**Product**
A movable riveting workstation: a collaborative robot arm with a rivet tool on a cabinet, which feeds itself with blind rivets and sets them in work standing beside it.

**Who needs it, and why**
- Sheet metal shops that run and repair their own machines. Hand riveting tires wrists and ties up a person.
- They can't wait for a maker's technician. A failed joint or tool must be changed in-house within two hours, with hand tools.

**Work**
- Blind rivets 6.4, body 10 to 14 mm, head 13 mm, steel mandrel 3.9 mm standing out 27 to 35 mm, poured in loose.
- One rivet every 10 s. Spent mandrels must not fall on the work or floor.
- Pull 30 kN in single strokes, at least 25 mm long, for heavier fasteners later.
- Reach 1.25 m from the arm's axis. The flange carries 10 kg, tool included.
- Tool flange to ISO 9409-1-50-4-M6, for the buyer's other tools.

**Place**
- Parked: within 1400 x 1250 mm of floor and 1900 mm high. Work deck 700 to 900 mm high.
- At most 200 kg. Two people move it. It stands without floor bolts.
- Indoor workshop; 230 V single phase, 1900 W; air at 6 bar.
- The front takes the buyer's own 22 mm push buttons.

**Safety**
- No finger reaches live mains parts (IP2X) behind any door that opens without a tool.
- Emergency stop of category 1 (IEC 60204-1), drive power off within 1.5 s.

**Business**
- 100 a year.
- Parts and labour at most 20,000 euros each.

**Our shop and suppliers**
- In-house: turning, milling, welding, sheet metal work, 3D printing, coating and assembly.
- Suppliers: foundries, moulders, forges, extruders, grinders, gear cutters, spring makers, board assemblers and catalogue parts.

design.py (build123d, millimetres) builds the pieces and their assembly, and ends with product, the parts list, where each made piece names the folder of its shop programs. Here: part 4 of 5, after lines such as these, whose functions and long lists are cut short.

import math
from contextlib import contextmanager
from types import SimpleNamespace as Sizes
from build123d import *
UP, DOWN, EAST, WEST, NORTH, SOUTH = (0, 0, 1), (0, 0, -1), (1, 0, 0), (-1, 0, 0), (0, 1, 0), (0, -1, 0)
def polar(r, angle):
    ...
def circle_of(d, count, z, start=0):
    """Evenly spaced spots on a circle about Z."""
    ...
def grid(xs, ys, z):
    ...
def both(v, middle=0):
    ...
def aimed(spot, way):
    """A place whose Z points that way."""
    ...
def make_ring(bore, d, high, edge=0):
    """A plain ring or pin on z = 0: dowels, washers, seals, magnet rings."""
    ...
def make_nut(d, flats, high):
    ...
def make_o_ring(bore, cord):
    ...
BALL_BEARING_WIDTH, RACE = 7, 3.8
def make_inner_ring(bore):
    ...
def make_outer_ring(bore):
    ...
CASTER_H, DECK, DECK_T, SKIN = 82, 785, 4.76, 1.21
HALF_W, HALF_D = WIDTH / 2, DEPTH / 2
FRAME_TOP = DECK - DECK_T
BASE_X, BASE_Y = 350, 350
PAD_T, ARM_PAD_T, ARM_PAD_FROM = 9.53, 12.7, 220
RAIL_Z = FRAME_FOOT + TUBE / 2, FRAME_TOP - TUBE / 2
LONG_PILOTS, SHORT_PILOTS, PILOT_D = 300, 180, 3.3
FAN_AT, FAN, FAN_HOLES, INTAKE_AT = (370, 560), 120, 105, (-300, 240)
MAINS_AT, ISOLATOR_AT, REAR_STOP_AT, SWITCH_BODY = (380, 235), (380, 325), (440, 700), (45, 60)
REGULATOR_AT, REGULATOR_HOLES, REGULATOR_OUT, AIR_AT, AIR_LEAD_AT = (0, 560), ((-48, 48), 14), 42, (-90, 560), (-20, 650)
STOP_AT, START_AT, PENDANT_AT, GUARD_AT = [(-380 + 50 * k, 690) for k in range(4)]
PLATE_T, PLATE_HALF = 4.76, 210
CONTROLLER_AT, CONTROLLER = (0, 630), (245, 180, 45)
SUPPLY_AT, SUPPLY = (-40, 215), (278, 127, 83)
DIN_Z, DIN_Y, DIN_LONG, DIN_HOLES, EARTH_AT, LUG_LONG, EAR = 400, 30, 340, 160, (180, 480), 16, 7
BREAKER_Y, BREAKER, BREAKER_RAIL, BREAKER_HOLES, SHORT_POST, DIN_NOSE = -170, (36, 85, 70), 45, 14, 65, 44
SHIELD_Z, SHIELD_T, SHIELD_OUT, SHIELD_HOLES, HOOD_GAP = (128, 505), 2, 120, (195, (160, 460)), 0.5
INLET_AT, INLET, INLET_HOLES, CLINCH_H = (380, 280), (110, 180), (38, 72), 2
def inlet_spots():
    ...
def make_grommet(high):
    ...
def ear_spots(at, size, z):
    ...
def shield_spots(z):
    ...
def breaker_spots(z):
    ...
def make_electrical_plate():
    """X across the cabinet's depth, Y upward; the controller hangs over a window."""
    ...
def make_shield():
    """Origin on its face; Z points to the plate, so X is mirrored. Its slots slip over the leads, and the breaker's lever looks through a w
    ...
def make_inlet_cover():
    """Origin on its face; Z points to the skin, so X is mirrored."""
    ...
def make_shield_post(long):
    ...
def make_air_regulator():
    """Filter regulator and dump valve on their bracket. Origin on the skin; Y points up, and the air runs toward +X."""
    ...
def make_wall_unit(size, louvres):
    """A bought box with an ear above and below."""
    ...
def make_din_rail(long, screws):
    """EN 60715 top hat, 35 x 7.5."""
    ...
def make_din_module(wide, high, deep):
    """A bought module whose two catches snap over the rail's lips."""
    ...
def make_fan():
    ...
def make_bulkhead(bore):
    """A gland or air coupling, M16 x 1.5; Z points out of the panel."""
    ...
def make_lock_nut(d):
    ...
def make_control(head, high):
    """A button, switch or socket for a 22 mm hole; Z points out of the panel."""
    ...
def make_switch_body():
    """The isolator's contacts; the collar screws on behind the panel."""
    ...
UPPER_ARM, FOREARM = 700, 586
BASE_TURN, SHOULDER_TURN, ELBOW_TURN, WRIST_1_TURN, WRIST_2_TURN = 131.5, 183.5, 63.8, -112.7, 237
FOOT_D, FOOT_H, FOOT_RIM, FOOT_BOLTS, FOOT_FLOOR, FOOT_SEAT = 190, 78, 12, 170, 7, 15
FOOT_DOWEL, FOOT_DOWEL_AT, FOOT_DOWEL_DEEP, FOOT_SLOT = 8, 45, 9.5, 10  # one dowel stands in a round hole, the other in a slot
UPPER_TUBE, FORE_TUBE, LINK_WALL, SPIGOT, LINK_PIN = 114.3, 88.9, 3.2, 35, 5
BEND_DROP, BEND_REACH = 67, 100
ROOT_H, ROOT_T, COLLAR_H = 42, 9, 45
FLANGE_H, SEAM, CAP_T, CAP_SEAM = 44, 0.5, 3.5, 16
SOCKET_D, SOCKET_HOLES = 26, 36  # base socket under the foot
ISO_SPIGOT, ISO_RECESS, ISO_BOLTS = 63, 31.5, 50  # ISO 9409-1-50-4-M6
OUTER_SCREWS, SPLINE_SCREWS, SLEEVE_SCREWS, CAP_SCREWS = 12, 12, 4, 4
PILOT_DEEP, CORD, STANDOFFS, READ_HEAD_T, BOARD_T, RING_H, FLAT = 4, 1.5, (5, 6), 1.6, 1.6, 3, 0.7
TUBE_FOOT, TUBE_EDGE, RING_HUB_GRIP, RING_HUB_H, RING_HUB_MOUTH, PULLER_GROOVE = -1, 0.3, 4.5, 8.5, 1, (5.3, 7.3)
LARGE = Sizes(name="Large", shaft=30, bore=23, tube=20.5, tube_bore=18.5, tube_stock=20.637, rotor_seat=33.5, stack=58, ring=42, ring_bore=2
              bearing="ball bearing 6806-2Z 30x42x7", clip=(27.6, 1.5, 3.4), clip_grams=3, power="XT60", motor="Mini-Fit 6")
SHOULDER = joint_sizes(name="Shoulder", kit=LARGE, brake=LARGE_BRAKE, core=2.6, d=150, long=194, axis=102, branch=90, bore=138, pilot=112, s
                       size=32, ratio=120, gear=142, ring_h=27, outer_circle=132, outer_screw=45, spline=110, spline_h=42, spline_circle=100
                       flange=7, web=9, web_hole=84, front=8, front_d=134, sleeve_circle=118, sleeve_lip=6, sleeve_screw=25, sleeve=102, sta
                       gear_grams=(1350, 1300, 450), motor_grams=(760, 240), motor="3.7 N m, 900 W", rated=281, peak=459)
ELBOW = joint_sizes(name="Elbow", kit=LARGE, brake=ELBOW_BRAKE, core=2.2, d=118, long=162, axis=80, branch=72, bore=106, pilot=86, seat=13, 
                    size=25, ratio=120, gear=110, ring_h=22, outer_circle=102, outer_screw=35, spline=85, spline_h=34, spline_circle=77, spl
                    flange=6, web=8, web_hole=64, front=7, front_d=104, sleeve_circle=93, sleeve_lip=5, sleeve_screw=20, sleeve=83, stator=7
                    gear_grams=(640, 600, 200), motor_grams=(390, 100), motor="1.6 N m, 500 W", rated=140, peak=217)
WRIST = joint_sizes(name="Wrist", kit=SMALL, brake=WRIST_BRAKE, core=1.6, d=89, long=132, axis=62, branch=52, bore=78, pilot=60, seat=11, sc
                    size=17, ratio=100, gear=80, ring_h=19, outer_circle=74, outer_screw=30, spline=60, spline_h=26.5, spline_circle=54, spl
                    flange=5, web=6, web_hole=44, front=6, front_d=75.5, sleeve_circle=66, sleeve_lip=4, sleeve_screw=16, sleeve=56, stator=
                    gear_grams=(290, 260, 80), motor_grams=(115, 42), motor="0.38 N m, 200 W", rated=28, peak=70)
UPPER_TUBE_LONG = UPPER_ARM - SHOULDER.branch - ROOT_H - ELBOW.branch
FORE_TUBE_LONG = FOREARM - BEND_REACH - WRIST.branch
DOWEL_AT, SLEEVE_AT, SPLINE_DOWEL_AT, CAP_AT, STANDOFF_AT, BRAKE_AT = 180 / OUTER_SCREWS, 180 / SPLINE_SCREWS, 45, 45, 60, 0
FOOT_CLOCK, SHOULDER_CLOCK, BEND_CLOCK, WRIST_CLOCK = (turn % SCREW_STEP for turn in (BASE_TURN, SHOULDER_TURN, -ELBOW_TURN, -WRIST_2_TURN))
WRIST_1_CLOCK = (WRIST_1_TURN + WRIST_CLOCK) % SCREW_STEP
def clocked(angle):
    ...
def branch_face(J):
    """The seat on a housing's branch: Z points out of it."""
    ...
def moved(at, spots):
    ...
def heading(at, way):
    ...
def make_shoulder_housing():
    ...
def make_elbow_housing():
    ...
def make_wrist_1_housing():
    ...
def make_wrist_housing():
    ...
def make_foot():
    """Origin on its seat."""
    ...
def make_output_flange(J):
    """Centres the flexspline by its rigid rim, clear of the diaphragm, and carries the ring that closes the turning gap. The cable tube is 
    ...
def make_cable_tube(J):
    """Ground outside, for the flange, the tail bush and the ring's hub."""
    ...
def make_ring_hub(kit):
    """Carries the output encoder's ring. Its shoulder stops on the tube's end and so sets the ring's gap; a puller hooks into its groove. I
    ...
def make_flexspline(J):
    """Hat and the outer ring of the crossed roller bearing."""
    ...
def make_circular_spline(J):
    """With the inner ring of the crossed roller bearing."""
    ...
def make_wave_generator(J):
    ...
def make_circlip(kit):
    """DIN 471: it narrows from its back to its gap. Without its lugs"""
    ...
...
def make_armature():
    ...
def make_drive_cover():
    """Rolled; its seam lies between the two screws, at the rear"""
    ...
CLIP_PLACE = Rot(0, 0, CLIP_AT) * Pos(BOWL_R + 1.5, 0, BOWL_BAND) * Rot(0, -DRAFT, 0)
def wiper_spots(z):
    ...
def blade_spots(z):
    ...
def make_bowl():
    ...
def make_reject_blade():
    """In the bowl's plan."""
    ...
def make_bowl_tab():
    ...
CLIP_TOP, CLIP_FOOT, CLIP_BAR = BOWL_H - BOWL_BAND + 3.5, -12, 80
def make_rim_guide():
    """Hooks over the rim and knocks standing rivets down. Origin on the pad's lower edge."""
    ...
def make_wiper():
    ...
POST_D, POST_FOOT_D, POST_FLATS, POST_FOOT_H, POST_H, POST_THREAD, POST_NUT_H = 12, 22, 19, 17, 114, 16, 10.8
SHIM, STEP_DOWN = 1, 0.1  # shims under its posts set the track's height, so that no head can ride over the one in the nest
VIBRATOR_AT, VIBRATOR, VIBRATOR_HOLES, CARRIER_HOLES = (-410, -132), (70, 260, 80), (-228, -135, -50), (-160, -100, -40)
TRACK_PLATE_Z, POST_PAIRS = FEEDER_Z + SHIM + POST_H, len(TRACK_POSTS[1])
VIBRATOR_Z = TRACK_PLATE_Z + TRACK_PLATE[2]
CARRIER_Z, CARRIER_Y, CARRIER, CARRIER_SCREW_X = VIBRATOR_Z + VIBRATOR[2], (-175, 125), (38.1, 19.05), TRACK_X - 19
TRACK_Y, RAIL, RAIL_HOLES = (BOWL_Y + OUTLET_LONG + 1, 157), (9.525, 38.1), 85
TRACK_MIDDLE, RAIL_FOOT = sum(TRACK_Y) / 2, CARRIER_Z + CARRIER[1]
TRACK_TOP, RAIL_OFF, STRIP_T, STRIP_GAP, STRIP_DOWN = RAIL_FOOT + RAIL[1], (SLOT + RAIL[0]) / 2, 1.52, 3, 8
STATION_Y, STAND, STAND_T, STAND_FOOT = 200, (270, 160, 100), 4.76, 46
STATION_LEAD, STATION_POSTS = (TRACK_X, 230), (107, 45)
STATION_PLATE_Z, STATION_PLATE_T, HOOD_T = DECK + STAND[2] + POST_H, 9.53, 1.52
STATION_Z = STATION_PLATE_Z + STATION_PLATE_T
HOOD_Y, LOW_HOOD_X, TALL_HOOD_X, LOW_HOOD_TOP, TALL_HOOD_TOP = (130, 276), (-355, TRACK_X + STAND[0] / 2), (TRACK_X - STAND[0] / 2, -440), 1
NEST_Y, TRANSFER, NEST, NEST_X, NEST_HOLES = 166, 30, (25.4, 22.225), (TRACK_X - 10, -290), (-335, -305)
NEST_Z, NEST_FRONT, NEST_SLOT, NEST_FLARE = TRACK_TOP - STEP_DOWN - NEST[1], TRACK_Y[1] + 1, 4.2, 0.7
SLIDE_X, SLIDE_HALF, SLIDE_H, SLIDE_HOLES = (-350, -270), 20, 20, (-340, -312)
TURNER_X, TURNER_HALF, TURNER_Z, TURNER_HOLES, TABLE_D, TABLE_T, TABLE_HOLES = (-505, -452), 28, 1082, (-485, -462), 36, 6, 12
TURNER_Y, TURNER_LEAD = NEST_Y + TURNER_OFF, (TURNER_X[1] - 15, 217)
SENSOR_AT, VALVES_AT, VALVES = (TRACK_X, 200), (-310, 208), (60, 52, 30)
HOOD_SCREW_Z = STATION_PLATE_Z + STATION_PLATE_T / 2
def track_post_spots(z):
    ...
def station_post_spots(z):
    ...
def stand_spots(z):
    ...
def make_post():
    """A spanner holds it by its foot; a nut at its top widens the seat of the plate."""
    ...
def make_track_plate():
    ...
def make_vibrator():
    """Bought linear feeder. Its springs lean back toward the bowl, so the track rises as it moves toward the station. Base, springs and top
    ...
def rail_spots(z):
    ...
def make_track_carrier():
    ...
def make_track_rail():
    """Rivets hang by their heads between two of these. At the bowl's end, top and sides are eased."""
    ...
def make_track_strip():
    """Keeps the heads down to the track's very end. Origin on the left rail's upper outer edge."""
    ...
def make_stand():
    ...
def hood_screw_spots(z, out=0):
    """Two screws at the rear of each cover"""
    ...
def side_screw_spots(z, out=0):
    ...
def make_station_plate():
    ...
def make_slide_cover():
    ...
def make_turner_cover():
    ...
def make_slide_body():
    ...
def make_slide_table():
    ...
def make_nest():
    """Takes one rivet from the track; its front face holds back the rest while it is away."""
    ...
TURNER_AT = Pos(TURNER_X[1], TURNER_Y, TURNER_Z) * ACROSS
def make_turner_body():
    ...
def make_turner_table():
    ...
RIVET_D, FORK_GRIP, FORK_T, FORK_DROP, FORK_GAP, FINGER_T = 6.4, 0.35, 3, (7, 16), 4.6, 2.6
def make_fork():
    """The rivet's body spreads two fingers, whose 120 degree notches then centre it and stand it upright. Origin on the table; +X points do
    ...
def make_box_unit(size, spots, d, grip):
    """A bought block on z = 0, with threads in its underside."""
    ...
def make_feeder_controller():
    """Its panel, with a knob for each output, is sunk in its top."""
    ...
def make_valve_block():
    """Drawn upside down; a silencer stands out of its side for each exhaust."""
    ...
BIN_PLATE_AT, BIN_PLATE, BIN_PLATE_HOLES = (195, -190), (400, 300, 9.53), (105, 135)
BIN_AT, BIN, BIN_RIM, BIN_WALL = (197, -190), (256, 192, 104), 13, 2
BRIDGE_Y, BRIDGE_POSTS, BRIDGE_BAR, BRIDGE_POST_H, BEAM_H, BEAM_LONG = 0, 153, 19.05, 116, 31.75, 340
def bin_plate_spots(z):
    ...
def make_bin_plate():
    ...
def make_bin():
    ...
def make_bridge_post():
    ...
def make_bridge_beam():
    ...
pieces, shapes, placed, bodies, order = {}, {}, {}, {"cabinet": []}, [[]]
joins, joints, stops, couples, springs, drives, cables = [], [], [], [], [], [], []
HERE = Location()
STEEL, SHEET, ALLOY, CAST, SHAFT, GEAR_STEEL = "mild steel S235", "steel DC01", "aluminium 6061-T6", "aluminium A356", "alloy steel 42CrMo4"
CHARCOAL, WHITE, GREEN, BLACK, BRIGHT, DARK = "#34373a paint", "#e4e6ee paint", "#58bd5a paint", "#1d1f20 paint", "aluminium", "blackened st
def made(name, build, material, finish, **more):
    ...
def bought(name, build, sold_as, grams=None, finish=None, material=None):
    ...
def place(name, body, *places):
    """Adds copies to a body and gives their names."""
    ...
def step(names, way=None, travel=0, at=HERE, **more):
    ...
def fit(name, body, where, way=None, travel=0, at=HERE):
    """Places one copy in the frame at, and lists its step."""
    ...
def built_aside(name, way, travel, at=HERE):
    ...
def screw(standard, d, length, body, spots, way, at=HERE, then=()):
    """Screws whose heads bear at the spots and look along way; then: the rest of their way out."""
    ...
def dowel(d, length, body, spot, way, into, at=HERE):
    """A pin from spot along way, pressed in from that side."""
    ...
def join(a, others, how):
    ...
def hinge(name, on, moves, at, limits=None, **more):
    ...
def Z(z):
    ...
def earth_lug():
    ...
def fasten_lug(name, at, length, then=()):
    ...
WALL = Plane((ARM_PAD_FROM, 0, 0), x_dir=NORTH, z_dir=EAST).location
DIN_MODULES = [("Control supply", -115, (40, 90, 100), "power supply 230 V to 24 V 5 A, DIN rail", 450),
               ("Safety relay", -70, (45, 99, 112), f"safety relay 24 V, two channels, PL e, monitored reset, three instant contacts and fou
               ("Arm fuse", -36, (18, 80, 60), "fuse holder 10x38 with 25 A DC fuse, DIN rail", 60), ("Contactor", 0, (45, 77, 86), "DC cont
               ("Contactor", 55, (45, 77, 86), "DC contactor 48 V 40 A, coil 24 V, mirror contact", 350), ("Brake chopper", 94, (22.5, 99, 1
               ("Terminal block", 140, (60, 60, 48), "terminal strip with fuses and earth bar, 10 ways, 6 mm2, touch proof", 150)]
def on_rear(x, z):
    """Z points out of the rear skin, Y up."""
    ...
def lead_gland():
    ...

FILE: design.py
def lay_electrics():
    C, face = "cabinet", WALL * Z(PLATE_T)
    order[-1].append({"put": place(made("Electrical plate", make_electrical_plate, "aluminium 5052-H32", BRIGHT), C, WALL), "path": [[20, 0, 0], [0, -20, 0], [0, 0, 750]]})
    screw("TAPPING", 4.2, 13, C, grid(both(SHORT_PILOTS), RAIL_Z, 0), UP, face)
    for name, at, size, louvres, sold, grams, finish in (
            ("Arm controller", CONTROLLER_AT, CONTROLLER, 9, "robot controller 24 V 40 W with CAN, 16 I/O and a two-channel stop input", 2100, "dark grey paint"),
            ("Drive supply", SUPPLY_AT, SUPPLY, 15, "power supply 230 V to 48 V 32 A 1500 W", 3000, BRIGHT)):
        step(place(bought(name, lambda: make_wall_unit(size, louvres), sold, grams, finish, ALLOY), C, face * Pos(*at)), path=[(100, 0, 0), (0, 0, DIN_Z - at[1]), (400, 0, 0)])
        for spot in ear_spots(at, size, 2):
            screw("ISO7380", 4, 6, C, [spot], UP, face, then=[(100, 0, 0), (0, 0, DIN_Z - spot[1]), (400, 0, 0)])
    long_post, short_post = (bought(name, lambda: make_shield_post(long), f"hex standoff M4x{long}, male and female", round(long / 7), BRIGHT, ALLOY)
                             for name, long in (("Shield post", SHIELD_OUT), ("Short post", SHORT_POST)))
    step(place(short_post, C, *[face * Pos(*spot) for spot in breaker_spots(0)]), UP, 400, face)
    breaker = "Breaker", BREAKER_Y, BREAKER, "circuit breaker 2-pole C10 230 V with 30 mA residual current trip", 220
    for name, middle, out, long, screws, modules in (("Mounting rail", DIN_Y, 0, DIN_LONG, DIN_HOLES, DIN_MODULES), ("Breaker rail", BREAKER_Y, SHORT_POST, BREAKER_RAIL, BREAKER_HOLES, [breaker])):
        rail = fit(bought(name, lambda: make_din_rail(long, screws), f"DIN rail 35x7.5x{long}", round(long / 3), "zinc steel", STEEL), C, Pos(middle, DIN_Z, out), UP, 400, face)
        screw("ISO7380", 4, 6, C, grid(both(screws, middle), [DIN_Z], out + 1), UP, face)
        for name, y, size, sold, grams in modules:
            join(fit(bought(name, lambda: make_din_module(*size), sold, grams, "light grey plastic", "PC"), C, Pos(y, DIN_Z, out), UP, 400, face), rail, "snap")
    fasten_lug(earth_lug(), face * Pos(*EARTH_AT), 6)
    back = aimed((FAN_AT[0], HALF_D - SKIN, FAN_AT[1]), SOUTH)
    order[-1].append({"put": place(bought("Fan", make_fan, "fan 120x25 24 V 3 W with finger guard", 160, "black plastic", "PBT-GF30"), C, back), "path": [[0, -330, 0], [400, 0, 0]]})
    screw("ISO7380", 4, 10, C, grid(both(FAN_HOLES / 2), both(FAN_HOLES / 2), -SKIN), DOWN, back)
    left = lambda y, z: aimed((-HALF_W, y, z), WEST)
    stop = bought("Stop button", lambda: make_control(40, 30), "emergency stop button 22 mm, 2 NC", 50, "red plastic", "PA6")
    for unit, at, d in (
            (bought("Mains gland", lambda: make_bulkhead(8.2), "cable gland M16", 8, "black plastic", "PA6"), on_rear(*MAINS_AT), 16),
            (bought("Air inlet", lambda: make_bulkhead(6.2), "bulkhead air coupling M16 for 6 mm hose", 45, "brass", "brass C360"), on_rear(*AIR_AT), 16),
            (lead_gland(), on_rear(*AIR_LEAD_AT), 12), (stop, left(*STOP_AT), 22), (stop, on_rear(*REAR_STOP_AT), 22),
            (bought("Start button", lambda: make_control(24, 21), "push button 22 mm, start and reset, 1 NO", 30, "blue plastic", "PA6"), left(*START_AT), 22),
            (bought("Pendant socket", lambda: make_control(26, 26), "panel socket 22 mm with cap, for the teach pendant", 45, "black plastic", "PA6"), left(*PENDANT_AT), 22),
            (bought("Guard socket", lambda: make_control(26, 26), "panel socket 22 mm with bridging cap, for a scanner or fence switch", 45, "black plastic", "PA6"), left(*GUARD_AT), 22)):
        fit(unit, C, HERE, UP, 70, at)
        nut = place(bought(f"Lock nut M{d}", lambda: make_lock_nut(d), f"lock nut M{d}x1.5", min(d - 5, 10), "steel", "brass C360"), C, at)
        if at.position.X < 1 - HALF_W:  # on the left side they come in through the open top, clear of rail and gusset
            step(nut, path=[(200, 0, 0), (0, 0, 200)])
        else:
            step(nut, DOWN, 50, at)
    sold = "filter regulator G1/4 with drain cock, gauge, 24 V dump valve with silencer, and pressure switch"
    fit(bought("Air regulator", make_air_regulator, sold, 450, "light grey paint", ALLOY), C, HERE, UP, 20, on_rear(*REGULATOR_AT))
    screw("ISO7380", 4, 6, C, grid(REGULATOR_HOLES[0], [REGULATOR_HOLES[1]], 2), UP, on_rear(*REGULATOR_AT))
    sold = "main switch 2-pole 230 V 16 A, lockable, for a 22 mm hole"
    fit(bought("Isolator knob", lambda: make_control(36, 32), sold, 45, "red plastic", "PA6"), C, HERE, UP, 70, on_rear(*ISOLATOR_AT))
    fit(bought("Isolator", make_switch_body, sold, 90, "black plastic", "PA6"), C, HERE, DOWN, 50, on_rear(*ISOLATOR_AT))
    nuts = HALF_D - SKIN - CLINCH_H
    step(place(short_post, C, *[aimed((x, nuts, z), SOUTH) for x, z in inlet_spots()]), path=[(0, -200, 0), (400, 0, 0)])
    cover = on_rear(*INLET_AT) * Z(nuts - HALF_D - SHORT_POST - SHIELD_T)
    step(place(made("Inlet cover", make_inlet_cover, "PC", "clear"), C, cover), path=[(0, -200, 0), (400, 0, 0)])
    screw("ISO7380", 4, 10, C, [(x, nuts - SHORT_POST - SHIELD_T, z) for x, z in inlet_spots()], SOUTH)
    step(place(long_post, C, *[face * Pos(*spot) for spot in shield_spots(0)]), UP, 20, face)
    step(place(made("Shield", make_shield, "PC", "clear"), C, face * Z(SHIELD_OUT + SHIELD_T) * Rot(0, 180, 0)), path=[(140, 0, 0), (0, 0, 40), (400, 0, 0)])
    screw("ISO7380", 4, 10, C, shield_spots(SHIELD_OUT + SHIELD_T), UP, face)


def lay_board(name, build, sockets, body, at, way, travel):
    with built_aside(f"{name} {len(placed.get(name, [])) + 1}", way, travel, at):
        board = fit(made(name, build, "FR4", "green plastic"), body, at)
        for kind, spot, angle in sockets.values():
            (long, wide, high), _, rating = PLUGS[kind]
            plug = bought(f"Plug {kind}", lambda: make_plug(kind), f"connector {kind}, board socket with keyed plug, {rating}", round(0.002 * long * wide * high, 1),
                          "yellow plastic" if kind.startswith("XT") else "white plastic", "PA6")
            join(fit(plug, body, Pos(*spot, BOARD_T) * Rot(0, 0, angle), UP, 5, at), board, "solder")


def lay_module(name, J, at, output, turned, case, housing):
    """One joint, built and tested on the bench from the cap's side. at: the frame of the web's holes; turned: the seat's frame; housing: its piece and place."""
    kit, rotor, size = J.kit, name + " rotor", J.name
    with built_aside(name + " output", UP, 30, turned):
        flange = fit(made(f"{size} output flange", lambda: make_output_flange(J), ALLOY, BRIGHT), output, HERE, at=turned)
        pipe = fit(made(f"{size} cable tube", lambda: make_cable_tube(J), "stainless steel 304", "stainless steel"), output, Z(TUBE_FOOT), UP, 30, turned)
        join(pipe, flange, "press")
        gap = J.skirt - 2.5
        fit(bought(f"{size} gap seal", lambda: make_o_ring(gap, CORD), f"ORING {gap}x{CORD}"), output, Z((J.flange + 1) / 2), UP, J.long, turned)
    sold, grams = f"strain wave reducer, hat type, size {J.size}, {J.ratio}:1, with crossed roller bearing", J.gear_grams
    hat = place(bought(f"{size} flexspline", lambda: make_flexspline(J), sold, grams[0], "steel", SHAFT), output, turned * Z(J.flange))
    spline = place(bought(f"{size} circular spline", lambda: make_circular_spline(J), sold, grams[1], "steel", SHAFT), case, at * Z(J.flange))
    step(hat + spline, UP, J.long, at)
    screw("ISO4762", J.screw, J.outer_screw, output, circle_of(J.outer_circle, OUTER_SCREWS, J.flange + J.ring_h), UP, turned)
    # the dowel is pressed into the bare housing, with an anvil behind the web, and slips into the circular spline: the reducer's bearing takes no press force
    with built_aside(name + " housing", UP, J.long, at):
        shell = fit(housing[0], case, HERE, at=housing[1])
        dowel(J.screw, 2 * J.screw + 2, case, circle_of(J.spline_circle, 1, J.web_foot + J.screw + 2, SPLINE_DOWEL_AT)[0], DOWN, shell, at)
    screw("ISO4762", J.screw, J.spline_screw, case, circle_of(J.spline_circle, SPLINE_SCREWS, J.web_top), UP, at)

    def bearing(z, way, travel):
        inner = place(bought(f"{kit.name} bearing inner ring", lambda: make_inner_ring(kit.shaft), kit.bearing, 8, "steel", "bearing steel 100Cr6"), rotor, at * Z(z))
        outer = place(bought(f"{kit.name} bearing outer ring", lambda: make_outer_ring(kit.shaft), kit.bearing, 14, "steel", "bearing steel 100Cr6"), case, at * Z(z))
        return step(inner + outer, way, travel, at)

    # the motor is built on the bench: the bearings are pressed on by their inner rings, and their outer rings slide into flange and sleeve
    motor = f"frameless motor {J.stator} mm, 48 V, {J.motor}"
    with built_aside(name + " motor", UP, J.long, at):
        shaft = fit(made(f"{size} rotor shaft", lambda: make_rotor_shaft(J), SHAFT, "steel"), rotor, HERE, at=at)
        magnets = fit(bought(f"{size} rotor", lambda: make_rotor(J), motor, J.motor_grams[1], "steel", STEEL), rotor, Z(J.stator_foot + 3), UP, 80, at)
        join(magnets, shaft, "glue")
        join(fit(made(f"{kit.name} tail bush", lambda: make_tail_bush(kit), "acetal (POM)", "white plastic"), rotor, Z(shaft_top(J) - BUSH_H), UP, 12, at), shaft, "press")
        front_rings, rear_rings = bearing(J.front_bearing, DOWN, 50), bearing(J.rear_bearing, UP, 50)
        join(shaft, [front_rings[0], rear_rings[0]], "press")
        with built_aside(name + " front flange", DOWN, 50, at):
            front = fit(made(f"{size} front flange", lambda: make_front_flange(J), ALLOY, BRIGHT), case, HERE, at=at)
            seal = bought(f"{kit.name} lip seal", lambda: make_lip_seal(kit), f"shaft seal {kit.shaft}x{kit.shaft + 8}x4 NBR", 2, "black rubber", "rubber NBR")
            join(fit(seal, case, Z(J.seal + 0.5), DOWN, 10, at), front, "press")
        join(front_rings[1], front, "glue")
        with built_aside(name + " sleeve", UP, 100, at):
            sleeve = fit(made(f"{size} motor sleeve", lambda: make_motor_sleeve(J), ALLOY, BRIGHT), case, HERE, at=at)
            wave_washer = bought(f"{kit.name} wave washer", lambda: make_ring(kit.shaft + 6, kit.shaft + 11.6, 0.5), f"wave spring washer for a {kit.shaft + 12} mm bearing, 1.5 free", 1, "steel", "spring steel")
            fit(wave_washer, case, Z(J.rear_bearing + BALL_BEARING_WIDTH), DOWN, 70, at)
            stator = fit(bought(f"{size} stator", lambda: make_stator(J), motor, J.motor_grams[0], "copper", "copper"), case, Z(J.stator_foot), DOWN, 50, at)
            join(stator, sleeve, "glue")
        wave = fit(bought(f"{size} wave generator", lambda: make_wave_generator(J), sold, grams[2], "steel", SHAFT), rotor, Z(J.nose), DOWN, 25, at)
        clip = bought(f"{kit.name} circlip", lambda: make_circlip(kit), f"circlip DIN 471 {kit.shaft - 1}x{kit.clip[1]}", kit.clip_grams, DARK, "spring steel")
        pieces[clip]["flexible"] = True
        join(fit(clip, rotor, Z(J.nose - kit.clip[1]), DOWN, 6, at), shaft, "snap")
    screw("ISO4762", J.screw, J.sleeve_screw, case, circle_of(J.sleeve_circle, SLEEVE_SCREWS, J.front_top + J.sleeve_lip, SLEEVE_AT), UP, at)

    brake = J.brake
    sold = f"spring-applied brake {brake.d} mm, 48 V 8 W, {brake.torque} N m"
    step(place(bought(f"{brake.name} brake", lambda: make_brake_body(kit, brake), sold, round(0.85 * brake.grams), DARK, STEEL), case, at * Z(J.sleeve_top))
         + place(bought(f"{brake.name} brake disc", lambda: make_brake_disc(kit, brake), sold, round(0.15 * brake.grams), "steel", STEEL), rotor, at * Z(J.sleeve_top)), UP, 90, at)
    screw("ISO4762", 3, brake.screw, case, circle_of(kit.stack, 3, J.brake_top, BRAKE_AT), UP, at)
    # the motor's ring is lightly pressed down to the brake's hub, which pushes it off again when the brake is drawn
    ring = bought(f"{kit.name} motor encoder ring", lambda: make_motor_ring(kit), f"magnetic encoder ring {kit.ring} mm, absolute, bore H6 with flat", 8, DARK, STEEL)
    join(fit(ring, rotor, Z(J.motor_ring), UP, 70, at), shaft, "press")
    standoffs = [bought(f"Standoff M3x{high}", lambda: make_standoff(high, 3.5 + 1.5 * k), f"hex standoff M3x{high}, male and female", 1, "brass", "brass C360") for k, high in enumerate(STANDOFFS)]
    step(place(standoffs[0], case, *[at * Pos(*spot) for spot in circle_of(kit.stack, 3, J.brake_top, STANDOFF_AT)]), UP, 70, at)
    fit(bought(f"{kit.name} encoder read head", lambda: make_read_head(kit), f"dual magnetic encoder read head {kit.stack + 8} mm, 3.3 V, 19 bit", 10, "green plastic", "FR4"), case, Z(J.read_head), UP, 70, at)
    step(place(standoffs[1], case, *[at * Pos(*spot) for spot in circle_of(kit.stack, 3, J.read_head + READ_HEAD_T, STANDOFF_AT)]), UP, 70, at)
    with built_aside(name + " output ring", UP, 70, at):
        hub = fit(made(f"{kit.name} ring hub", lambda: make_ring_hub(kit), "stainless steel 303", "stainless steel"), output, Z(J.output_ring), at=at)
        ring = bought(f"{kit.name} output encoder ring", lambda: make_ring(kit.ring_bore, kit.ring, RING_H), f"magnetic encoder ring {kit.ring} x {kit.ring_bore} mm, absolute", 10, DARK, STEEL)
        join(fit(ring, output, Z(J.output_ring), DOWN, 10, at), hub, "glue")
    join(hub, pipe, "press")
    lay_board(f"{kit.name} drive board", lambda: make_drive_board(kit), drive_sockets(kit), case, at * Z(J.board), UP, 60)
    screw("ISO4762", 3, 6, case, circle_of(kit.stack, 3, J.board + BOARD_T, STANDOFF_AT), UP, at)

    hinge(rotor, case, rotor, at * Z(J.stator_foot))
    case_moves = J is SHOULDER
    couples.append({"follows": rotor, "drive": name, "ratio": J.ratio if case_moves else -J.ratio, "between": [wave, *hat], "unit": True})
    limits, speed = AXES[name]
    hinge(name, *((output, case) if case_moves else (case, output)), at * Z(J.flange + J.ring_h / 2), limits)
    drives.append({"joint": name, "by": [stator, magnets], "rated": J.rated, "peak": J.peak, "speed": speed, "brake": True})
    return shell


def lay_joint(name, J, at, output, turned, case, housing, seat_copy, web_clock=0):
    """The module goes on its seat, its captive screws are driven home through the web, and the cap closes it. at: the housing's frame."""
    dowel(J.screw, 2 * J.screw + 2, output, circle_of(J.outer_circle, 1, -J.screw - 2, DOWEL_AT)[0], UP, seat_copy, turned)
    with built_aside(name + " module", UP, J.grip + 5, at):
        shell = lay_module(name, J, at * clocked(web_clock), output, turned, case, (housing, at))
    cast = J.kit is LARGE
    if cast:
        dowel(*CAP_PIN, case, circle_of(J.cap_circle, 1, J.long + CAP_PIN_OUT - CAP_PIN[1], CAP_PIN_AT)[0], UP, shell, at)
    with built_aside(name + " cap", UP, 50, at):
        cap = fit(made(f"{J.name} cap", lambda: make_cap(J), CAST if cast else "PA12", GREEN), case, Z(J.long), at=at)
        groove = round(J.bore - 2.3, 1)
        fit(bought(f"{J.name} cap seal", lambda: make_o_ring(groove, CORD), f"ORING {groove}x{CORD}"), case, Z(J.long - 2.65), DOWN, 60, at)
        if cast:
            pad = bought("Gap pad", make_gap_pad, "soft self-adhesive thermal pad 6 W/mK, 13x19x3", 2, "grey rubber", "silicone")
            join(fit(pad, case, Z(J.board + BOARD_T), DOWN, 10, at), cap, "glue")
    screw("ISO7380", J.cap_screw, 8, case, circle_of(J.cap_circle, CAP_SCREWS, J.long + CAP_T - CAP_NOTCH, CAP_AT), UP, at)
    return shell


def about(middle, half):
    return [middle - half, middle + half]


# range from the pose as drawn, and degrees a second. The cabinet stands free, tips at about 940 N m and slews on its rubber soles at about 700,
# so with the full load at full reach the controller limits base and shoulder to 120 deg/s2, which asks about 370 N m.
# An emergency or guard stop is of category 1: it runs down the same ramp, and the brakes close on an arm that stands still
AXES = {"base": (about(90 - BASE_TURN, 175), 120), "shoulder": (about(180 - SHOULDER_TURN, 175), 120), "elbow": (about(180 - ELBOW_TURN, 160), 150),
        "wrist 1": (about(-90 - WRIST_1_TURN, 175), 180), "wrist 2": (about(180 - WRIST_2_TURN, 175), 180), "wrist 3": (about(0, 175), 180)}
FOOT_AT = Pos(BASE_X, BASE_Y, DECK + FOOT_H)
J1 = FOOT_AT * Rot(0, 0, BASE_TURN)
J2 = J1 * branch_face(SHOULDER) * Rot(0, 0, SHOULDER_TURN)
J3 = J2 * Pos(UPPER_ARM, 0, SHOULDER.axis - ELBOW.axis) * Rot(0, 0, 180)
BEND_AT = J3 * Rot(0, 0, ELBOW_TURN)
J4 = BEND_AT * Pos(FOREARM, 0, -BEND_DROP) * Rot(0, 180, 0) * Z(-WRIST.axis)
J5 = J4 * Rot(0, 0, WRIST_1_TURN) * branch_face(WRIST).inverse()
J6 = J5 * Rot(0, 0, WRIST_2_TURN) * branch_face(WRIST).inverse()
TOOL = J6 * Plane((0, 0, -FLANGE_H), x_dir=DOWN, z_dir=EAST).location
ROOT_AT = J2 * branch_face(SHOULDER)
FLANGE_BOARD_AT = J6 * Z(-IO_LEDGE) * Rot(0, 0, 180)
SOCKET_AT = J6 * Z(ISO_DEEP - FLANGE_H) * Rot(0, 180, 0)
PLUG_AT = TOOL * Plane((ADAPTER_FACE, 0, 0), x_dir=UP, z_dir=WEST).location
MATE = "12 mm blind-mate, two poles of 48 V 15 A and four signal poles, with leads"


def lay_link_tube(name, build, d, body, at, first):
    """Bonds a tube on the spigot at its start."""
    pipe = fit(made(name, build, ALLOY, WHITE), body, HERE, UP, SPIGOT + 5, at)
    join(pipe, first, "glue")
    dowel(LINK_PIN, 10, body, (10 - d / 2, 0, SPIGOT / 2), WEST, pipe, at)
    return pipe


def lay_arm(pad):
    C = "cabinet"
    fit(bought("Base socket", make_base_socket, "hybrid panel socket M23, 48 V 30 A and six signal poles", 110, "zinc steel", "zinc"), C, Z(-ARM_PAD_T), DOWN, DECK, Pos(BASE_X, BASE_Y, FRAME_TOP))
    screw("ISO4762", 3, 8, C, circle_of(SOCKET_HOLES, 2, -ARM_PAD_T - 3), DOWN, Pos(BASE_X, BASE_Y, FRAME_TOP))
    for spot in circle_of(FOOT_BOLTS, 2, -FOOT_H + 8 - 24, FOOT_DOWEL_AT):
        dowel(FOOT_DOWEL, 24, C, spot, UP, pad, FOOT_AT)
    foot = fit(made("Foot", make_foot, ALLOY, WHITE), C, FOOT_AT, UP, 30)
    screw("ISO4762", 8, 25, C, circle_of(FOOT_BOLTS, 4, FOOT_FLOOR - FOOT_H), UP, FOOT_AT)
    large = made("Shoulder housing", make_shoulder_housing, CAST, WHITE)
    first = lay_joint("base", SHOULDER, J1, C, FOOT_AT * clocked(FOOT_CLOCK), "shoulder", large, foot)
    second = lay_joint("shoulder", SHOULDER, J2, "shoulder", J1 * branch_face(SHOULDER) * clocked(SHOULDER_CLOCK), "upper arm", large, first)
    J = SHOULDER
    dowel(J.screw, 2 * J.screw + 2, "upper arm", circle_of(J.outer_circle, 1, -J.screw - 2, SHOULDER_CLOCK + DOWEL_AT)[0], UP, second, ROOT_AT)
    root = fit(made("Upper arm flange", make_upper_arm_flange, ALLOY, WHITE), "upper arm", HERE, UP, 20, ROOT_AT)
    screw("ISO4762", J.screw, ROOT_T + J.grip, "upper arm", circle_of(J.outer_circle, OUTER_SCREWS, ROOT_T, SHOULDER_CLOCK), UP, ROOT_AT)
    join(fit(made("Collar", make_collar, "PA12", "#66757f paint"), "upper arm", HERE, UP, 90, ROOT_AT), root, "snap")
    upper = lay_link_tube("Upper arm tube", make_upper_arm_tube, UPPER_TUBE, "upper arm", ROOT_AT * Z(ROOT_H), root)

    with built_aside("forearm and wrist", UP, SPIGOT + 10, ROOT_AT):
        flange = fit(made("Tool flange", make_tool_flange, ALLOY, WHITE), "flange", J6)
        fit(bought("Tool socket", make_tool_socket, f"panel socket, {MATE}", 12, "zinc steel", "zinc"), "flange", HERE, UP, 15, SOCKET_AT)
        screw("ISO4762", 2.5, 6, "flange", circle_of(MATE_HOLES, 2, MATE_T, 90), UP, SOCKET_AT)
        spacer = bought("Board spacer", lambda: make_ring(2.7, 5, IO_SPACER), f"nylon spacer sleeve M2.5x{IO_SPACER}", 0.1, "white plastic", "PA6")
        step(place(spacer, "flange", *[J6 * Pos(*spot) for spot in circle_of(IO_HOLES, 2, -IO_LEDGE - IO_SPACER, 90)]), UP, 40, J6)
        lay_board("Flange board", make_flange_board, FLANGE_SOCKETS, "flange", FLANGE_BOARD_AT, UP, 40)
        screw("ISO4762", 2.5, 10, "flange", circle_of(IO_HOLES, 2, BOARD_T - IO_LEDGE, 90), UP, J6)
        small = made("Wrist housing", make_wrist_housing, CAST, WHITE)
        sixth = lay_joint("wrist 3", WRIST, J6, "flange", J6, "outer wrist", small, flange)
        fifth = lay_joint("wrist 2", WRIST, J5, "outer wrist", J6 * branch_face(WRIST) * clocked(WRIST_CLOCK), "inner wrist", small, sixth)
        end = made("Forearm end housing", make_wrist_1_housing, CAST, WHITE)
        fourth = lay_joint("wrist 1", WRIST, J4, "inner wrist", J5 * branch_face(WRIST) * clocked(WRIST_CLOCK), "forearm", end, fifth, WRIST_1_CLOCK)
        start = J4 * branch_face(WRIST) * Rot(0, 0, 180)
        fore = lay_link_tube("Forearm tube", make_forearm_tube, FORE_TUBE, "forearm", start, fourth)
        bend = fit(made("Elbow bend", make_elbow_bend, CAST, WHITE), "forearm", HERE, WEST, SPIGOT + 5, BEND_AT)
        join(bend, fore, "glue")
        dowel(LINK_PIN, 10, "forearm", (10 - FORE_TUBE / 2, 0, FORE_TUBE_LONG - SPIGOT / 2), WEST, fore, start)
        third = lay_joint("elbow", ELBOW, J3, "forearm", BEND_AT * clocked(BEND_CLOCK), "upper arm", made("Elbow housing", make_elbow_housing, CAST, WHITE), bend)
    join(third, upper, "glue")
    dowel(LINK_PIN, 10, "upper arm", (10 - UPPER_TUBE / 2, 0, ROOT_H + UPPER_TUBE_LONG - SPIGOT / 2), WEST, upper, ROOT_AT)


TOOL_BOARD_AT = Plane((ADAPTER_T + TOOL_STANDOFF, 0, 0), x_dir=NORTH, z_dir=EAST).location

def lay_pull_drive():
    """Gear case, motor, ball screw and nose, built on the bench."""
    F, T, axis, motor_axis = "flange", TOOL, TOOL * Pos(NOSE_X, 0, 0), TOOL * Pos(MOTOR_X, 0, 0)
    case = fit(made("Gear case", make_gear_case, "aluminium 7075-T6", BRIGHT), F, HERE, at=T)
    bush = bought("Shaft bush", make_shaft_bush, f"flanged sintered bronze bush {MOTOR_SHAFT}x{BUSH_D}x{BUSH_LONG}", 10, "brass", "sintered bronze")
    join(fit(bush, F, Z(GEAR_FLOOR), UP, 40, motor_axis), case, "press")
    fit(bought("Load cell", lambda: make_ring(JOURNAL + 1, THRUST_D, CELL_H, 0.3), "ring load cell 40 kN, strain gauge bridge", 45, "stainless steel", "stainless steel 420"), F, Z(CASE_FLOOR), UP, 50, axis)
    # the thrust bearing is separable: housing ring and rollers lie on the cell, and the shaft ring is pressed on the nut outside the case
    thrust = "roller thrust bearing 81105, 25x42x11"
    fit(bought("Thrust bearing housing ring", lambda: make_ring(JOURNAL + 1, THRUST_D, THRUST_H - 3.02, 0.3), thrust, 35, "steel", "bearing steel 100Cr6"), F, Z(THRUST_Z), UP, 50, axis)
    with built_aside("ball screw", UP, 160, axis):
        sold = f"hollow ball screw {SPINDLE_D}x{LEAD} with rotating nut, 40 kN static"
        nut, spindle = step(place(bought("Ball nut", make_ball_nut, sold, 110, "steel", "bearing steel 100Cr6"), "ball nut", axis) + place(bought("Spindle", make_spindle, sold, 280, "steel", SHAFT), "spindle", axis))
        wheel = fit(made("Nut wheel", make_nut_wheel, GEAR_STEEL, "steel"), "ball nut", Z(GEAR_Z), UP, 90, axis)
        join(nut, wheel, "glue")
        inner, _ = step(place(bought("Nut bearing inner ring", lambda: make_inner_ring(JOURNAL), "BEARING 6805"), "ball nut", axis * Z(NUT_BEARING_Z))
                        + place(bought("Nut bearing outer ring", lambda: make_outer_ring(JOURNAL), "BEARING 6805"), F, axis * Z(NUT_BEARING_Z)), UP, 90, T)
        join(inner, nut, "press")
        shaft_ring = bought("Thrust bearing shaft ring", lambda: make_ring(JOURNAL, THRUST_D - 0.3, 3), thrust, 18, "steel", "bearing steel 100Cr6")
        join(nut, fit(shaft_ring, "ball nut", Z(THRUST_Z + THRUST_H - 3), DOWN, 130, axis), "press")
        join(fit(made("Mandrel tube", make_mandrel_tube, "stainless steel 304", "stainless steel"), "spindle", Z(GUIDE_ROOF + GUIDE_T - 10), UP, 15, axis), spindle, "glue")
    sold = f"wave spring washer 31x36.6x0.4 for a 37 mm bearing, 3 free, 100 N at {NUT_WASHER_H}"
    fit(bought("Nut wave washer", lambda: make_ring(31, 36.6, NUT_WASHER_H), sold, 1, "steel", "spring steel"), F, Z(NUT_BEARING_Z + BALL_BEARING_WIDTH), UP, 130, axis)
    for x, y in LID_DOWELS:
        dowel(4, 12, F, (x, y, CASE_TOP - 6), UP, case, T)
    with built_aside("lid", UP, 130, T):
        lid = fit(made("Case lid", make_case_lid, "aluminium 7075-T6", BRIGHT), F, HERE, at=T)
        sold = "brushless servo motor 42 mm, 48 V 9 A, 0.5 N m at 6500 rpm in short duty, with Hall sensors and 36:1 planetary gearhead, 16 N m"
        turn = Rot(0, 0, 180 / PINION_TEETH)
        motor, shaft = step(place(bought("Tool motor", make_tool_motor, sold, 680, DARK, STEEL), F, motor_axis) + place(bought("Tool motor shaft", make_tool_motor_shaft, sold, 50, "steel", SHAFT), "tool pinion", motor_axis * turn), UP, 40, T)
        screw("ISO10642", 4, 16, F, motor_spots(CASE_TOP), DOWN, T)
        pinion = fit(made("Pinion", make_pinion, GEAR_STEEL, "steel"), "tool pinion", turn * Z(GEAR_Z), DOWN, 30, motor_axis)
        join(pinion, shaft, "glue")
    screw("ISO4762", 3, 16, F, [(x, y, LID_TOP) for x, y in LID_SCREWS], UP, T)
    guide = fit(made("Spindle guide", make_spindle_guide, SHAFT, DARK), F, HERE, UP, 130, axis)
    screw("ISO4762", 3, 12, F, guide_spots(LID_TOP + GUIDE_LIP), UP, T)
    out = (*polar(1, HOME_AT), 0)
    fit(bought("Home sensor", make_home_sensor, "inductive sensor M5x0.5, range 0.8 mm, 10 to 30 V", 2, "stainless steel", "stainless steel 304"), F, aimed((*polar(HOME_R, HOME_AT), HOME_Z), out), out, 10, axis)
    fit(bought("Sensor nut", lambda: make_nut(5, 8, 2.5), "ISO4035 M5x0.5", finish="zinc steel"), F, aimed((*polar(GUIDE_D / 2, HOME_AT), HOME_Z), out), out, 14, axis)
    fit(made("Nose neck", make_nose_neck, SHAFT, DARK), F, HERE, DOWN, 120, axis)
    with built_aside("jaws", DOWN, 30, axis):
        jaw_case = fit(made("Jaw case", make_jaw_case, SHAFT, "steel"), "spindle", HERE, at=axis)
        step(place(made("Jaw", make_jaw, "tool steel O1", "steel"), "spindle", *[axis * Z(JAW_CASE_FOOT) * Rot(0, 0, 120 * k) for k in range(3)]), UP, 60, axis)
        with built_aside("pusher", UP, 50, axis):
            pusher = fit(made("Jaw pusher", make_jaw_pusher, "steel C45", "steel"), "spindle", Z(JAW_CASE_FOOT + JAW_H), at=axis)
            join(fit(made("Jaw spring", make_jaw_spring, "spring steel", "steel"), "spindle", Z(JAW_SPRING_Z), UP, 25, axis), pusher, "press")
    sleeve = fit(made("Nose sleeve", make_nose_sleeve, SHAFT, DARK), F, HERE, DOWN, 70, axis)
    fit(made("Nose nut", make_nose_nut, SHAFT, DARK), F, HERE, DOWN, 130, axis)
    fit(made("Nosepiece", make_nosepiece, SHAFT, DARK), F, HERE, DOWN, 15, axis)

    joints.append({"name": "pull", "type": "slide", "on": F, "moves": "spindle", "at": moved(axis, [(0, 0, GUIDE_ROOF)])[0], "axis": heading(T, UP), "range": [0, STROKE]})
    stops.extend([{"joint": "pull", "at": 0, "between": [jaw_case, sleeve]}, {"joint": "pull", "at": STROKE, "between": [spindle, guide]}])
    # 0.5 N m x 36 x 38 / 23 on a lead of 4, less 15% in the gearhead, 3% in the spur gears and 10% in the screw: 34.7 kN; 6500 rpm give 7.3 mm/s.
    # The rating is for single strokes; a 6.4 rivet breaks at about 8 kN.
    drives.append({"joint": "pull", "by": [motor, shaft], "rated": 30000, "peak": 33000, "speed": 7})
    hinge("ball nut", F, "ball nut", axis * Z(CASE_TOP))
    hinge("tool pinion", F, "tool pinion", motor_axis * Z(LID_TOP))
    couples.append({"follows": "ball nut", "drive": "pull", "ratio": -360 / LEAD, "between": [nut, spindle], "unit": True})
    couples.append({"follows": "tool pinion", "drive": "ball nut", "ratio": -WHEEL_TEETH / PINION_TEETH, "between": [pinion, wheel]})


def lay_tool():
    F, T = "flange", TOOL
    dowel(6, 12, F, (-7, 0, ISO_BOLTS / 2), EAST, "Tool flange-1", T)
    adapter = fit(made("Adapter", make_adapter, ALLOY, "polished aluminium"), F, HERE, EAST, 20, T)
    screw("ISO4762", 6, 25, F, flange_bolt_spots(16), EAST, T)
    for spot in on_plate(ADAPTER_FACE - 7, CASE_DOWELS):
        dowel(4, 16, F, spot, EAST, adapter, T)
    with built_aside("rivet tool", EAST, 45, T):
        lay_tool_unit()
    screw("ISO4762", 5, 20, F, on_plate(ADAPTER_T - ADAPTER_PLATE, CASE_SCREWS), WEST, T)
    screw("ISO4762", 5, 12, F, on_plate(ADAPTER_T - ADAPTER_PLATE, TOP_SCREWS), WEST, T)


def lay_tool_unit():
    """The whole tool, built, closed and tested on the bench."""
    F, T, axis = "flange", TOOL, TOOL * Pos(NOSE_X, 0, 0)
    lay_pull_drive()
    with built_aside("tool back", WEST, 40, T):
        fit(made("Back plate", make_back_plate, ALLOY, "polished aluminium"), F, HERE, at=T)
        fit(bought("Tool plug", make_tool_plug, f"panel plug, long, {MATE}", 25, "zinc steel", "zinc"), F, HERE, UP, 15, PLUG_AT)
        screw("ISO4762", 2.5, 6, F, mate_spots(ADAPTER_FACE - MATE_T), WEST, T)
        step(place("Standoff M3x6", F, *[T * aimed(spot, EAST) for spot in tool_board_spots(ADAPTER_T)]), EAST, 10, T)
        lay_board("Tool board", make_tool_board, TOOL_SOCKETS, F, T * TOOL_BOARD_AT, UP, 10)
        screw("ISO4762", 3, 6, F, tool_board_spots(ADAPTER_T + TOOL_STANDOFF + BOARD_T), EAST, T)
    screw("ISO10642", 4, 12, F, on_plate(ADAPTER_FACE, BACK_SCREWS), WEST, T)
    graphite = "#45474b paint"
    with built_aside("collector", UP, 30, axis):
        collector = fit(made("Collector", make_collector, "PA12", graphite), F, HERE, at=axis)
        coil = bought("Flap spring", make_flap_spring, f"torsion spring, music wire {COIL_WIRE}, stress relieved, {COIL_TURNS} turns of {COIL_D}, {COIL_TORQUE} N mm as fitted", 3, "steel", "spring steel")
        pieces[coil]["flexible"] = True
        flap = fit(made("Flap", make_flap, "PA12", graphite), "flap", HERE, UP, 30, axis * FLAP_FACE)
        coil = fit(coil, F, Pos(*FLAP_PIN), WEST, 25, axis * FLAP_FACE)
        # the pin's three crests are drawn as a plain oversize
        pin = bought("Flap pin", lambda: make_ring(0, FLAP_PIN_D + 0.08, 2 * (LUG_HALF + LUG_T), 0.3), f"grooved pin ISO 8740 {FLAP_PIN_D}x{2 * (LUG_HALF + LUG_T)}", 5.5, "steel", STEEL)
        join(fit(pin, F, aimed((FLAP_PIN[0], -LUG_HALF - LUG_T, 0), NORTH), NORTH, 38, axis * FLAP_FACE), collector, "press")
    fit(made("Far shell", make_far_shell, "PA12", graphite), F, HERE, SOUTH, 50, T)
    screw("ISO7380", 3, 8, F, [(x, -SHELL_HALF, z) for x, z in SHELL_TO_CASE], SOUTH, T)
    fit(bought("Service socket", make_service_socket, "panel socket M20 with dust cap, 8 poles", 25, "#2a2b2d plastic", "PA6"), F, SERVICE_AT, NORTH, 50, T)
    fit(made("Near shell", make_near_shell, "PA12", graphite), F, HERE, NORTH, 50, T)
    screw("TAPPING", 2.9, 13, F, [(x, -4, z) for x, z in SHELL_SCREWS], SOUTH, T)

    hinge("flap", F, "flap", axis * FLAP_FACE * aimed(FLAP_PIN, SOUTH), [0, FLAP_SWING])
    on_collector, on_flap = moved(axis * FLAP_FACE * Pos(*FLAP_PIN), [coil_wire() @ end for end in (0, 1)])
    springs.append({"copy": coil, "from": [F, on_collector], "to": ["flap", on_flap]})
    stops.extend({"joint": "flap", "at": angle, "between": [flap, collector]} for angle in (0, FLAP_SWING))


def lay_posts(spots):
    step(place(made("Post", make_post, "stainless steel 303", "stainless steel"), "cabinet", *[Pos(*spot) for spot in spots]))
    nut = bought("Post nut", lambda: make_nut(POST_D, 18, POST_NUT_H), f"ISO4032 M{POST_D}", finish="zinc steel")
    step(place(nut, "cabinet", *[Pos(*spot) * Z(POST_H - POST_NUT_H) for spot in spots]), UP, 20)


def lay_station():
    C = "cabinet"
    fit(bought("Feeder controller", make_feeder_controller, "feeder controller 230 V 3 A, two outputs, 40 to 140 Hz", 700, BRIGHT, ALLOY),
        C, Pos(*FEEDER_BOX_AT, DECK), UP, 20)
    screw("ISO4762", 5, 12, C, feeder_box_spots(FRAME_TOP), DOWN)
    with built_aside("station", UP, 30):
        lay_posts(station_post_spots(DECK + STAND[2]))
        fit(made("Station plate", make_station_plate, ALLOY, BRIGHT), C, Z(STATION_PLATE_Z), UP, 20)
        screw("ISO10642", 6, 20, C, station_post_spots(STATION_Z), UP)
        sold = f"pneumatic cylinder with slide table, bore 12, stroke {TRANSFER}, with end switches"
        slide, table = step(place(bought("Slide body", make_slide_body, sold, 190, BRIGHT, ALLOY), C, HERE) + place(bought("Slide table", make_slide_table, sold, 110, "steel", STEEL), "nest", HERE), UP, 20)
        sold = "pneumatic rotary cylinder with table, 180 deg, 1 N m, with end switches"
        turner, disc = step(place(bought("Turner body", make_turner_body, sold, 520, BRIGHT, ALLOY), C, HERE) + place(bought("Turner table", make_turner_table, sold, 70, DARK, STEEL), "fork", TURNER_AT), UP, 20)
        fit(bought("Rivet sensor", lambda: make_box_unit((14, 26, 32), grid([0], both(7), 0), 4, 6.5), "photoelectric sensor 24 V, 30 mm", 15, "black plastic", "ABS"), C, Pos(*SENSOR_AT, STATION_Z), UP, 20)
        screw("ISO4762", 4, 16, C, grid(SLIDE_HOLES, [NEST_Y], STATION_PLATE_Z) + grid(TURNER_HOLES, [TURNER_Y], STATION_PLATE_Z) + grid([SENSOR_AT[0]], both(7, SENSOR_AT[1]), STATION_PLATE_Z), DOWN)
        fit(bought("Valve block", make_valve_block, "manifold with two 5/2 valves, 24 V 1 W, M5", 160, "#dfe2e8 paint", ALLOY), C, Pos(*VALVES_AT, STATION_PLATE_Z) * Rot(180, 0, 0), DOWN, 20)
        screw("ISO4762", 4, 16, C, grid(both(22, VALVES_AT[0]), [VALVES_AT[1] + 10], STATION_Z), UP)
        stand = fit(made("Stand", make_stand, STEEL, BLACK), C, Z(DECK), DOWN, 20)
        grommet = bought("Long grommet", lambda: make_grommet(STAND_T + 4), "push-in cable grommet for a 20 mm hole", 1.5, "black rubber", "rubber")
        join(fit(grommet, C, Pos(*STATION_LEAD, DECK + STAND[2] - STAND_T), DOWN, 10), stand, "press")
        screw("ISO4762", 6, 16, C, station_post_spots(DECK + STAND[2] - STAND_T), DOWN)
        fit(made("Nest", make_nest, "steel C45", DARK), "nest", Z(NEST_Z), UP, 20)
        screw("ISO10642", 4, 30, "nest", grid(NEST_HOLES, [NEST_FRONT + NEST[0] / 2], NEST_Z + NEST[1]), UP)
        for name, build, top in (("Slide cover", make_slide_cover, LOW_HOOD_TOP), ("Turner cover", make_turner_cover, TALL_HOOD_TOP)):
            fit(made(name, build, "aluminium 5052-H32", "#dfe2ea paint"), C, Z(top) * Rot(180, 0, 0), UP, 130)
        screw("ISO7380", 3, 8, C, hood_screw_spots(HOOD_SCREW_Z, HOOD_T), NORTH)
        screw("ISO7380", 3, 8, C, side_screw_spots(HOOD_SCREW_Z, HOOD_T), EAST)
        fit(made("Fork", make_fork, "PA12", "black plastic"), "fork", Z(TABLE_T), UP, 20, TURNER_AT)
        screw("ISO4762", 3, 8, "fork", grid([0], both(TABLE_HOLES), TABLE_T + FORK_T), UP, TURNER_AT)
    screw("ISO4762", 5, 10, C, stand_spots(FRAME_TOP), DOWN)
    joints.append({"name": "transfer", "type": "slide", "on": C, "moves": "nest", "at": [sum(SLIDE_X) / 2, NEST_Y, STATION_Z + SLIDE_H], "axis": WEST, "range": [0, TRANSFER]})
    stops.extend({"joint": "transfer", "at": end, "between": [table, slide]} for end in (0, TRANSFER))
    hinge("turn over", C, "fork", TURNER_AT * Rot(180, 0, 0), [0, 180])
    drives.append({"joint": "transfer", "by": [slide, table], "rated": 60, "peak": 60, "speed": 150})
    drives.append({"joint": "turn over", "by": [turner, disc], "rated": 1, "peak": 1, "speed": 360})


BOWL_AT, DRIVE_AT = Pos(BOWL_X, BOWL_Y, BOWL_Z), Pos(BOWL_X, BOWL_Y, DRIVE_Z)


def lay_feeder():
    """All its screws are set with thread locker, which is not listed as a join"""
    C = "cabinet"
    fit(made("Feeder plate", make_feeder_plate, ALLOY, BLACK), C, Z(DECK), UP, 20)
    shims = bought("Shim pack", lambda: make_ring(6.4, 20, SHIM), "laminated shim washer 6.4x20x1, peels by 0.05", 2, "stainless steel", "stainless steel 304")
    gland = lead_gland()
    step(place(shims, C, *[Pos(*spot) for spot in track_post_spots(FEEDER_Z)]), UP, 10)
    with built_aside("track", UP, 30):
        lay_posts(track_post_spots(FEEDER_Z + SHIM))
        fit(made("Track plate", make_track_plate, ALLOY, BRIGHT), C, Z(TRACK_PLATE_Z), UP, 20)
        screw("ISO4017", 6, 30, C, track_post_spots(VIBRATOR_Z)[:POST_PAIRS], UP)
        screw("ISO10642", 6, 30, C, track_post_spots(VIBRATOR_Z)[POST_PAIRS:], UP)
        fit(gland, C, aimed((*TRACK_LEAD, TRACK_PLATE_Z), DOWN), DOWN, 15)
        fit(bought("Track vibrator", make_vibrator, "linear feeder 230 V 40 W, for a track of 450 mm and 2 kg", 4200, "#9a9a9e paint", STEEL), C, Z(VIBRATOR_Z), UP, 20)
        screw("ISO4762", 6, 30, C, grid([VIBRATOR_AT[0]], VIBRATOR_HOLES, TRACK_PLATE_Z), DOWN)
        with built_aside("rails", UP, 20):
            fit(made("Track carrier", make_track_carrier, ALLOY, BRIGHT), C, Z(CARRIER_Z))
            step(place(made("Track rail", make_track_rail, ALLOY, BRIGHT), C, *[Pos(x, TRACK_MIDDLE, RAIL_FOOT) for x in both(RAIL_OFF, TRACK_X)]), UP, 20)
            screw("ISO10642", 4, 25, C, rail_spots(CARRIER_Z), DOWN)
            edge = Pos(TRACK_X - RAIL_OFF - RAIL[0] / 2, TRACK_MIDDLE, TRACK_TOP)
            fit(made("Track strip", make_track_strip, SHEET, BLACK), C, edge, WEST, 20)
            screw("ISO7380", 3, 8, C, grid([-STRIP_T], both(RAIL_HOLES), -STRIP_DOWN), WEST, edge)
        screw("ISO4762", 5, 30, C, grid([CARRIER_SCREW_X], CARRIER_HOLES, RAIL_FOOT), UP)
    screw("ISO4762", 6, 20, C, track_post_spots(FRAME_TOP), DOWN)

    floor, middle, disc = DRIVE_AT * Z(DRIVE_BASE_T), DRIVE_AT * Z(DRIVE_BASE_T + DRIVE_ROOM / 2), BOWL_AT * Z(-DISC_T)
    shims = bought("Buffer shim pack", lambda: make_ring(8.4, BUFFER_D, BOWL_SHIM), "laminated shim washer 8.4x36x3, peels by 0.05", 11, "black paint", "stainless steel 304")
    step(place(shims, C, *[Pos(*spot) for spot in buffer_spots(FEEDER_Z)]), UP, 10)
    with built_aside("bowl drive", UP, 200):
        fit(made("Drive base", make_drive_base, STEEL, BLACK), C, DRIVE_AT)
        fit(gland, C, aimed((*BOWL_LEAD, DRIVE_Z), DOWN), DOWN, 15)
        spring_block = made("Spring block", make_spring_block, STEEL, DARK)
        step(place(spring_block, C, *[middle * spring_place(angle) for angle in SPRING_AT]), UP, 20)
        fit(bought("Bowl magnet", make_magnet, "feeder electromagnet 230 V 80 W, core earthed", 1700, "#3b3b3b paint", STEEL), C, floor, UP, 20)
        screw("ISO4762", 5, 30, C, block_spots(0) + grid(both(MAGNET_HOLES), [0], 0), DOWN, DRIVE_AT)
        with built_aside("bowl carrier", UP, 40):
            fit(made("Drive disc", make_drive_disc, ALLOY, BRIGHT), C, disc)
            step(place(spring_block, C, *[middle * spring_place(angle, True) for angle in SPRING_AT]), DOWN, 20)
            fit(bought("Bowl armature", make_armature, "laminated armature for a feeder electromagnet", 420, "steel", STEEL), C, floor, DOWN, 20)
            screw("ISO10642", 5, 20, C, block_spots(0, True) + grid(both(MAGNET_HOLES), [0], 0), UP, BOWL_AT)
        for angle in SPRING_AT:
            fit(made("Leaf spring", make_leaf_spring, "spring steel", DARK), C, LEAN * Rot(90, 0, 0), WEST, 60, middle * spring_place(angle))
            for upper in (False, True):
                at = middle * spring_place(angle, upper) * LEAN * Pos(0, LEAF_T / 2, -LEAF_HOLES) * Rot(-90, 0, 0)
                fit(made("Spring clamp", make_spring_clamp, STEEL, DARK), C, HERE, UP, 10, at)
                screw("ISO4762", 6, 16, C, [(0, 0, CLAMP_T)], UP, at)
        step(place(bought("Buffer", make_buffer, "rubber buffer 36x35 M8, male and female", 70, "black rubber", STEEL), C, *[Pos(*spot) for spot in buffer_spots(FEEDER_Z + BOWL_SHIM)]), DOWN, 20)
        fit(made("Drive cover", make_drive_cover, SHEET, "#eedfb4 paint"), C, DRIVE_AT, UP, 180)
        for angle in COVER_SCREWS:
            screw("ISO7380", 4, 8, C, [(*polar(COVER_D / 2, angle), DRIVE_BASE_T / 2)], (*polar(1, angle), 0), DRIVE_AT)
    screw("ISO4762", 8, 20, C, buffer_spots(FRAME_TOP), DOWN)
    with built_aside("bowl", UP, 100):
        fit(made("Bowl", make_bowl, CAST, "#0c9a7a paint"), C, BOWL_AT)
        fit(made("Rim guide", make_rim_guide, "stainless steel 304", "stainless steel"), C, HERE, EAST, 40, BOWL_AT * CLIP_PLACE)
        screw("ISO4762", 6, 8, C, [(CLIP_T, 0, CLIP_Z - BOWL_BAND)], EAST, BOWL_AT * CLIP_PLACE)
        screw("ISO4762", 4, 8, C, grid([-8.5], both(CLIP_BAR / 2 - 9), CLIP_FOOT), DOWN, BOWL_AT * CLIP_PLACE)
        fit(made("Reject blade", make_reject_blade, "stainless steel 304", "stainless steel"), C, Z(BLADE_Z), UP, 10, BOWL_AT)
        screw("ISO4762", 2.5, 8, C, blade_spots(BLADE_Z + CLIP_T), UP, BOWL_AT)
        under = BOWL_AT * Rot(0, 0, TAB_AT) * Pos(TAB_R, 0, TAB_Z - CLIP_T)
        fit(made("Bowl tab", make_bowl_tab, "stainless steel 304", "stainless steel"), C, HERE, DOWN, 30, under)
        screw("ISO7380", 3, 5, C, [(0, 0, 0)], DOWN, under)
        for spot, angle, lift in zip(wiper_spots(BOWL_H), WIPERS_AT, WIPER_LIFTS):
            at = BOWL_AT * Pos(*spot) * Rot(0, 0, angle + 180)
            if lift:
                fit(bought("Wiper spacer", lambda: make_ring(2.7, 5, lift), f"steel spacer sleeve M2.5x{lift}", 0.4, "stainless steel", "stainless steel 304"), C, HERE, UP, 10, at)
            fit(made("Wiper", make_wiper, "stainless steel 304", "stainless steel"), C, Z(lift), UP, 10, at)
            screw("ISO4762", 2.5, 8 + lift, C, [(0, 0, lift + CLIP_T)], UP, at)
    fit(bought("Bowl washer", lambda: make_ring(10.5, 20, 2), "ISO7089 M10", finish="zinc steel"), C, Z(HUB_H), UP, 10, BOWL_AT)
    screw("ISO4017", 10, 55, C, [(0, 0, HUB_H + 2)], UP, BOWL_AT)


def lay_bin():
    C, at, t = "cabinet", Pos(*BIN_PLATE_AT, DECK), BIN_PLATE[2]
    with built_aside("bin plate", UP, 20):
        plate = fit(made("Bin plate", make_bin_plate, ALLOY, BLACK), C, at)
        step(place(made("Bridge post", make_bridge_post, ALLOY, "#2b2d2e paint"), C, *[at * Pos(x, BRIDGE_Y, t) for x in both(BRIDGE_POSTS)]), UP, 20)
        screw("ISO10642", 6, 20, C, grid(both(BRIDGE_POSTS), [BRIDGE_Y], 0), DOWN, at)
        fit(made("Bridge beam", make_bridge_beam, ALLOY, "#2b2d2e paint"), C, at * Pos(0, BRIDGE_Y, t + BRIDGE_POST_H), UP, 20)
        screw("ISO10642", 6, 40, C, grid(both(BRIDGE_POSTS), [BRIDGE_Y], t + BRIDGE_POST_H + BEAM_H), UP, at)
    screw("ISO4762", 4, 8, C, bin_plate_spots(t - 6), UP, at)
    join(fit(bought("Bin", make_bin, "parts bin 280x220x105, PP", 330, "#2466d6 plastic", "PP"), C, Pos(*BIN_AT, DECK + t), SOUTH, 300), plate, "rests")


# ---------------------------------------------------------------- cables and hoses

BEND = 3.3  # radius of a bend, in diameters
POWER, SIGNAL, MAINS, EARTH, HOSE = "red rubber", "grey rubber", "black rubber", "#7ab82c rubber", "#2a2c30 plastic"


def along(body, at, *spots):
    """Corners of a cable's way, given in the frame at."""
    return [(body, Vector(spot)) for spot in moved(at, spots)]


def cable(d, finish, *ways):
    """Runs straight from corner to corner, and round each on an arc."""
    corners = [corner for way in ways for corner in way]
    runs = [(b - a).normalized() for (_, a), (_, b) in zip(corners, corners[1:])]
    through = [(*corners[0], runs[0])]
    for (body, corner), a, b in zip(corners[1:], runs, runs[1:]):
        half, r = math.radians(a.get_angle(b)) / 2, BEND * d
        crown = corner + (b - a).normalized() * r * (1 / math.cos(half) - 1)
        through += [(body, corner - a * r * math.tan(half), a), (body, crown, (a + b).normalized()), (body, corner + b * r * math.tan(half), b)]
    through.append((*corners[-1], runs[-1]))
    cables.append({"d": d, "finish": finish, "through": [[body, [round(v, 3) for v in spot], [round(v, 4) for v in way]] for body, spot, way in through]})


def pin(socket, k=0):
    """On top of a plug, k pitches from its middle."""
    kind, (x, y), angle = socket
    (_, _, high), pitch, _ = PLUGS[kind]
    dx, dy = polar(k * pitch, angle)
    return x + dx, y + dy, BOARD_T + high


def looped(d, start, end, board=0):
    """From a way beside or through a board, over it and down into a plug."""
    x, y, z = end
    top = board + z + BEND * d + 0.05
    return [(*start, top), (x, y, top), (x, y, board + z)]
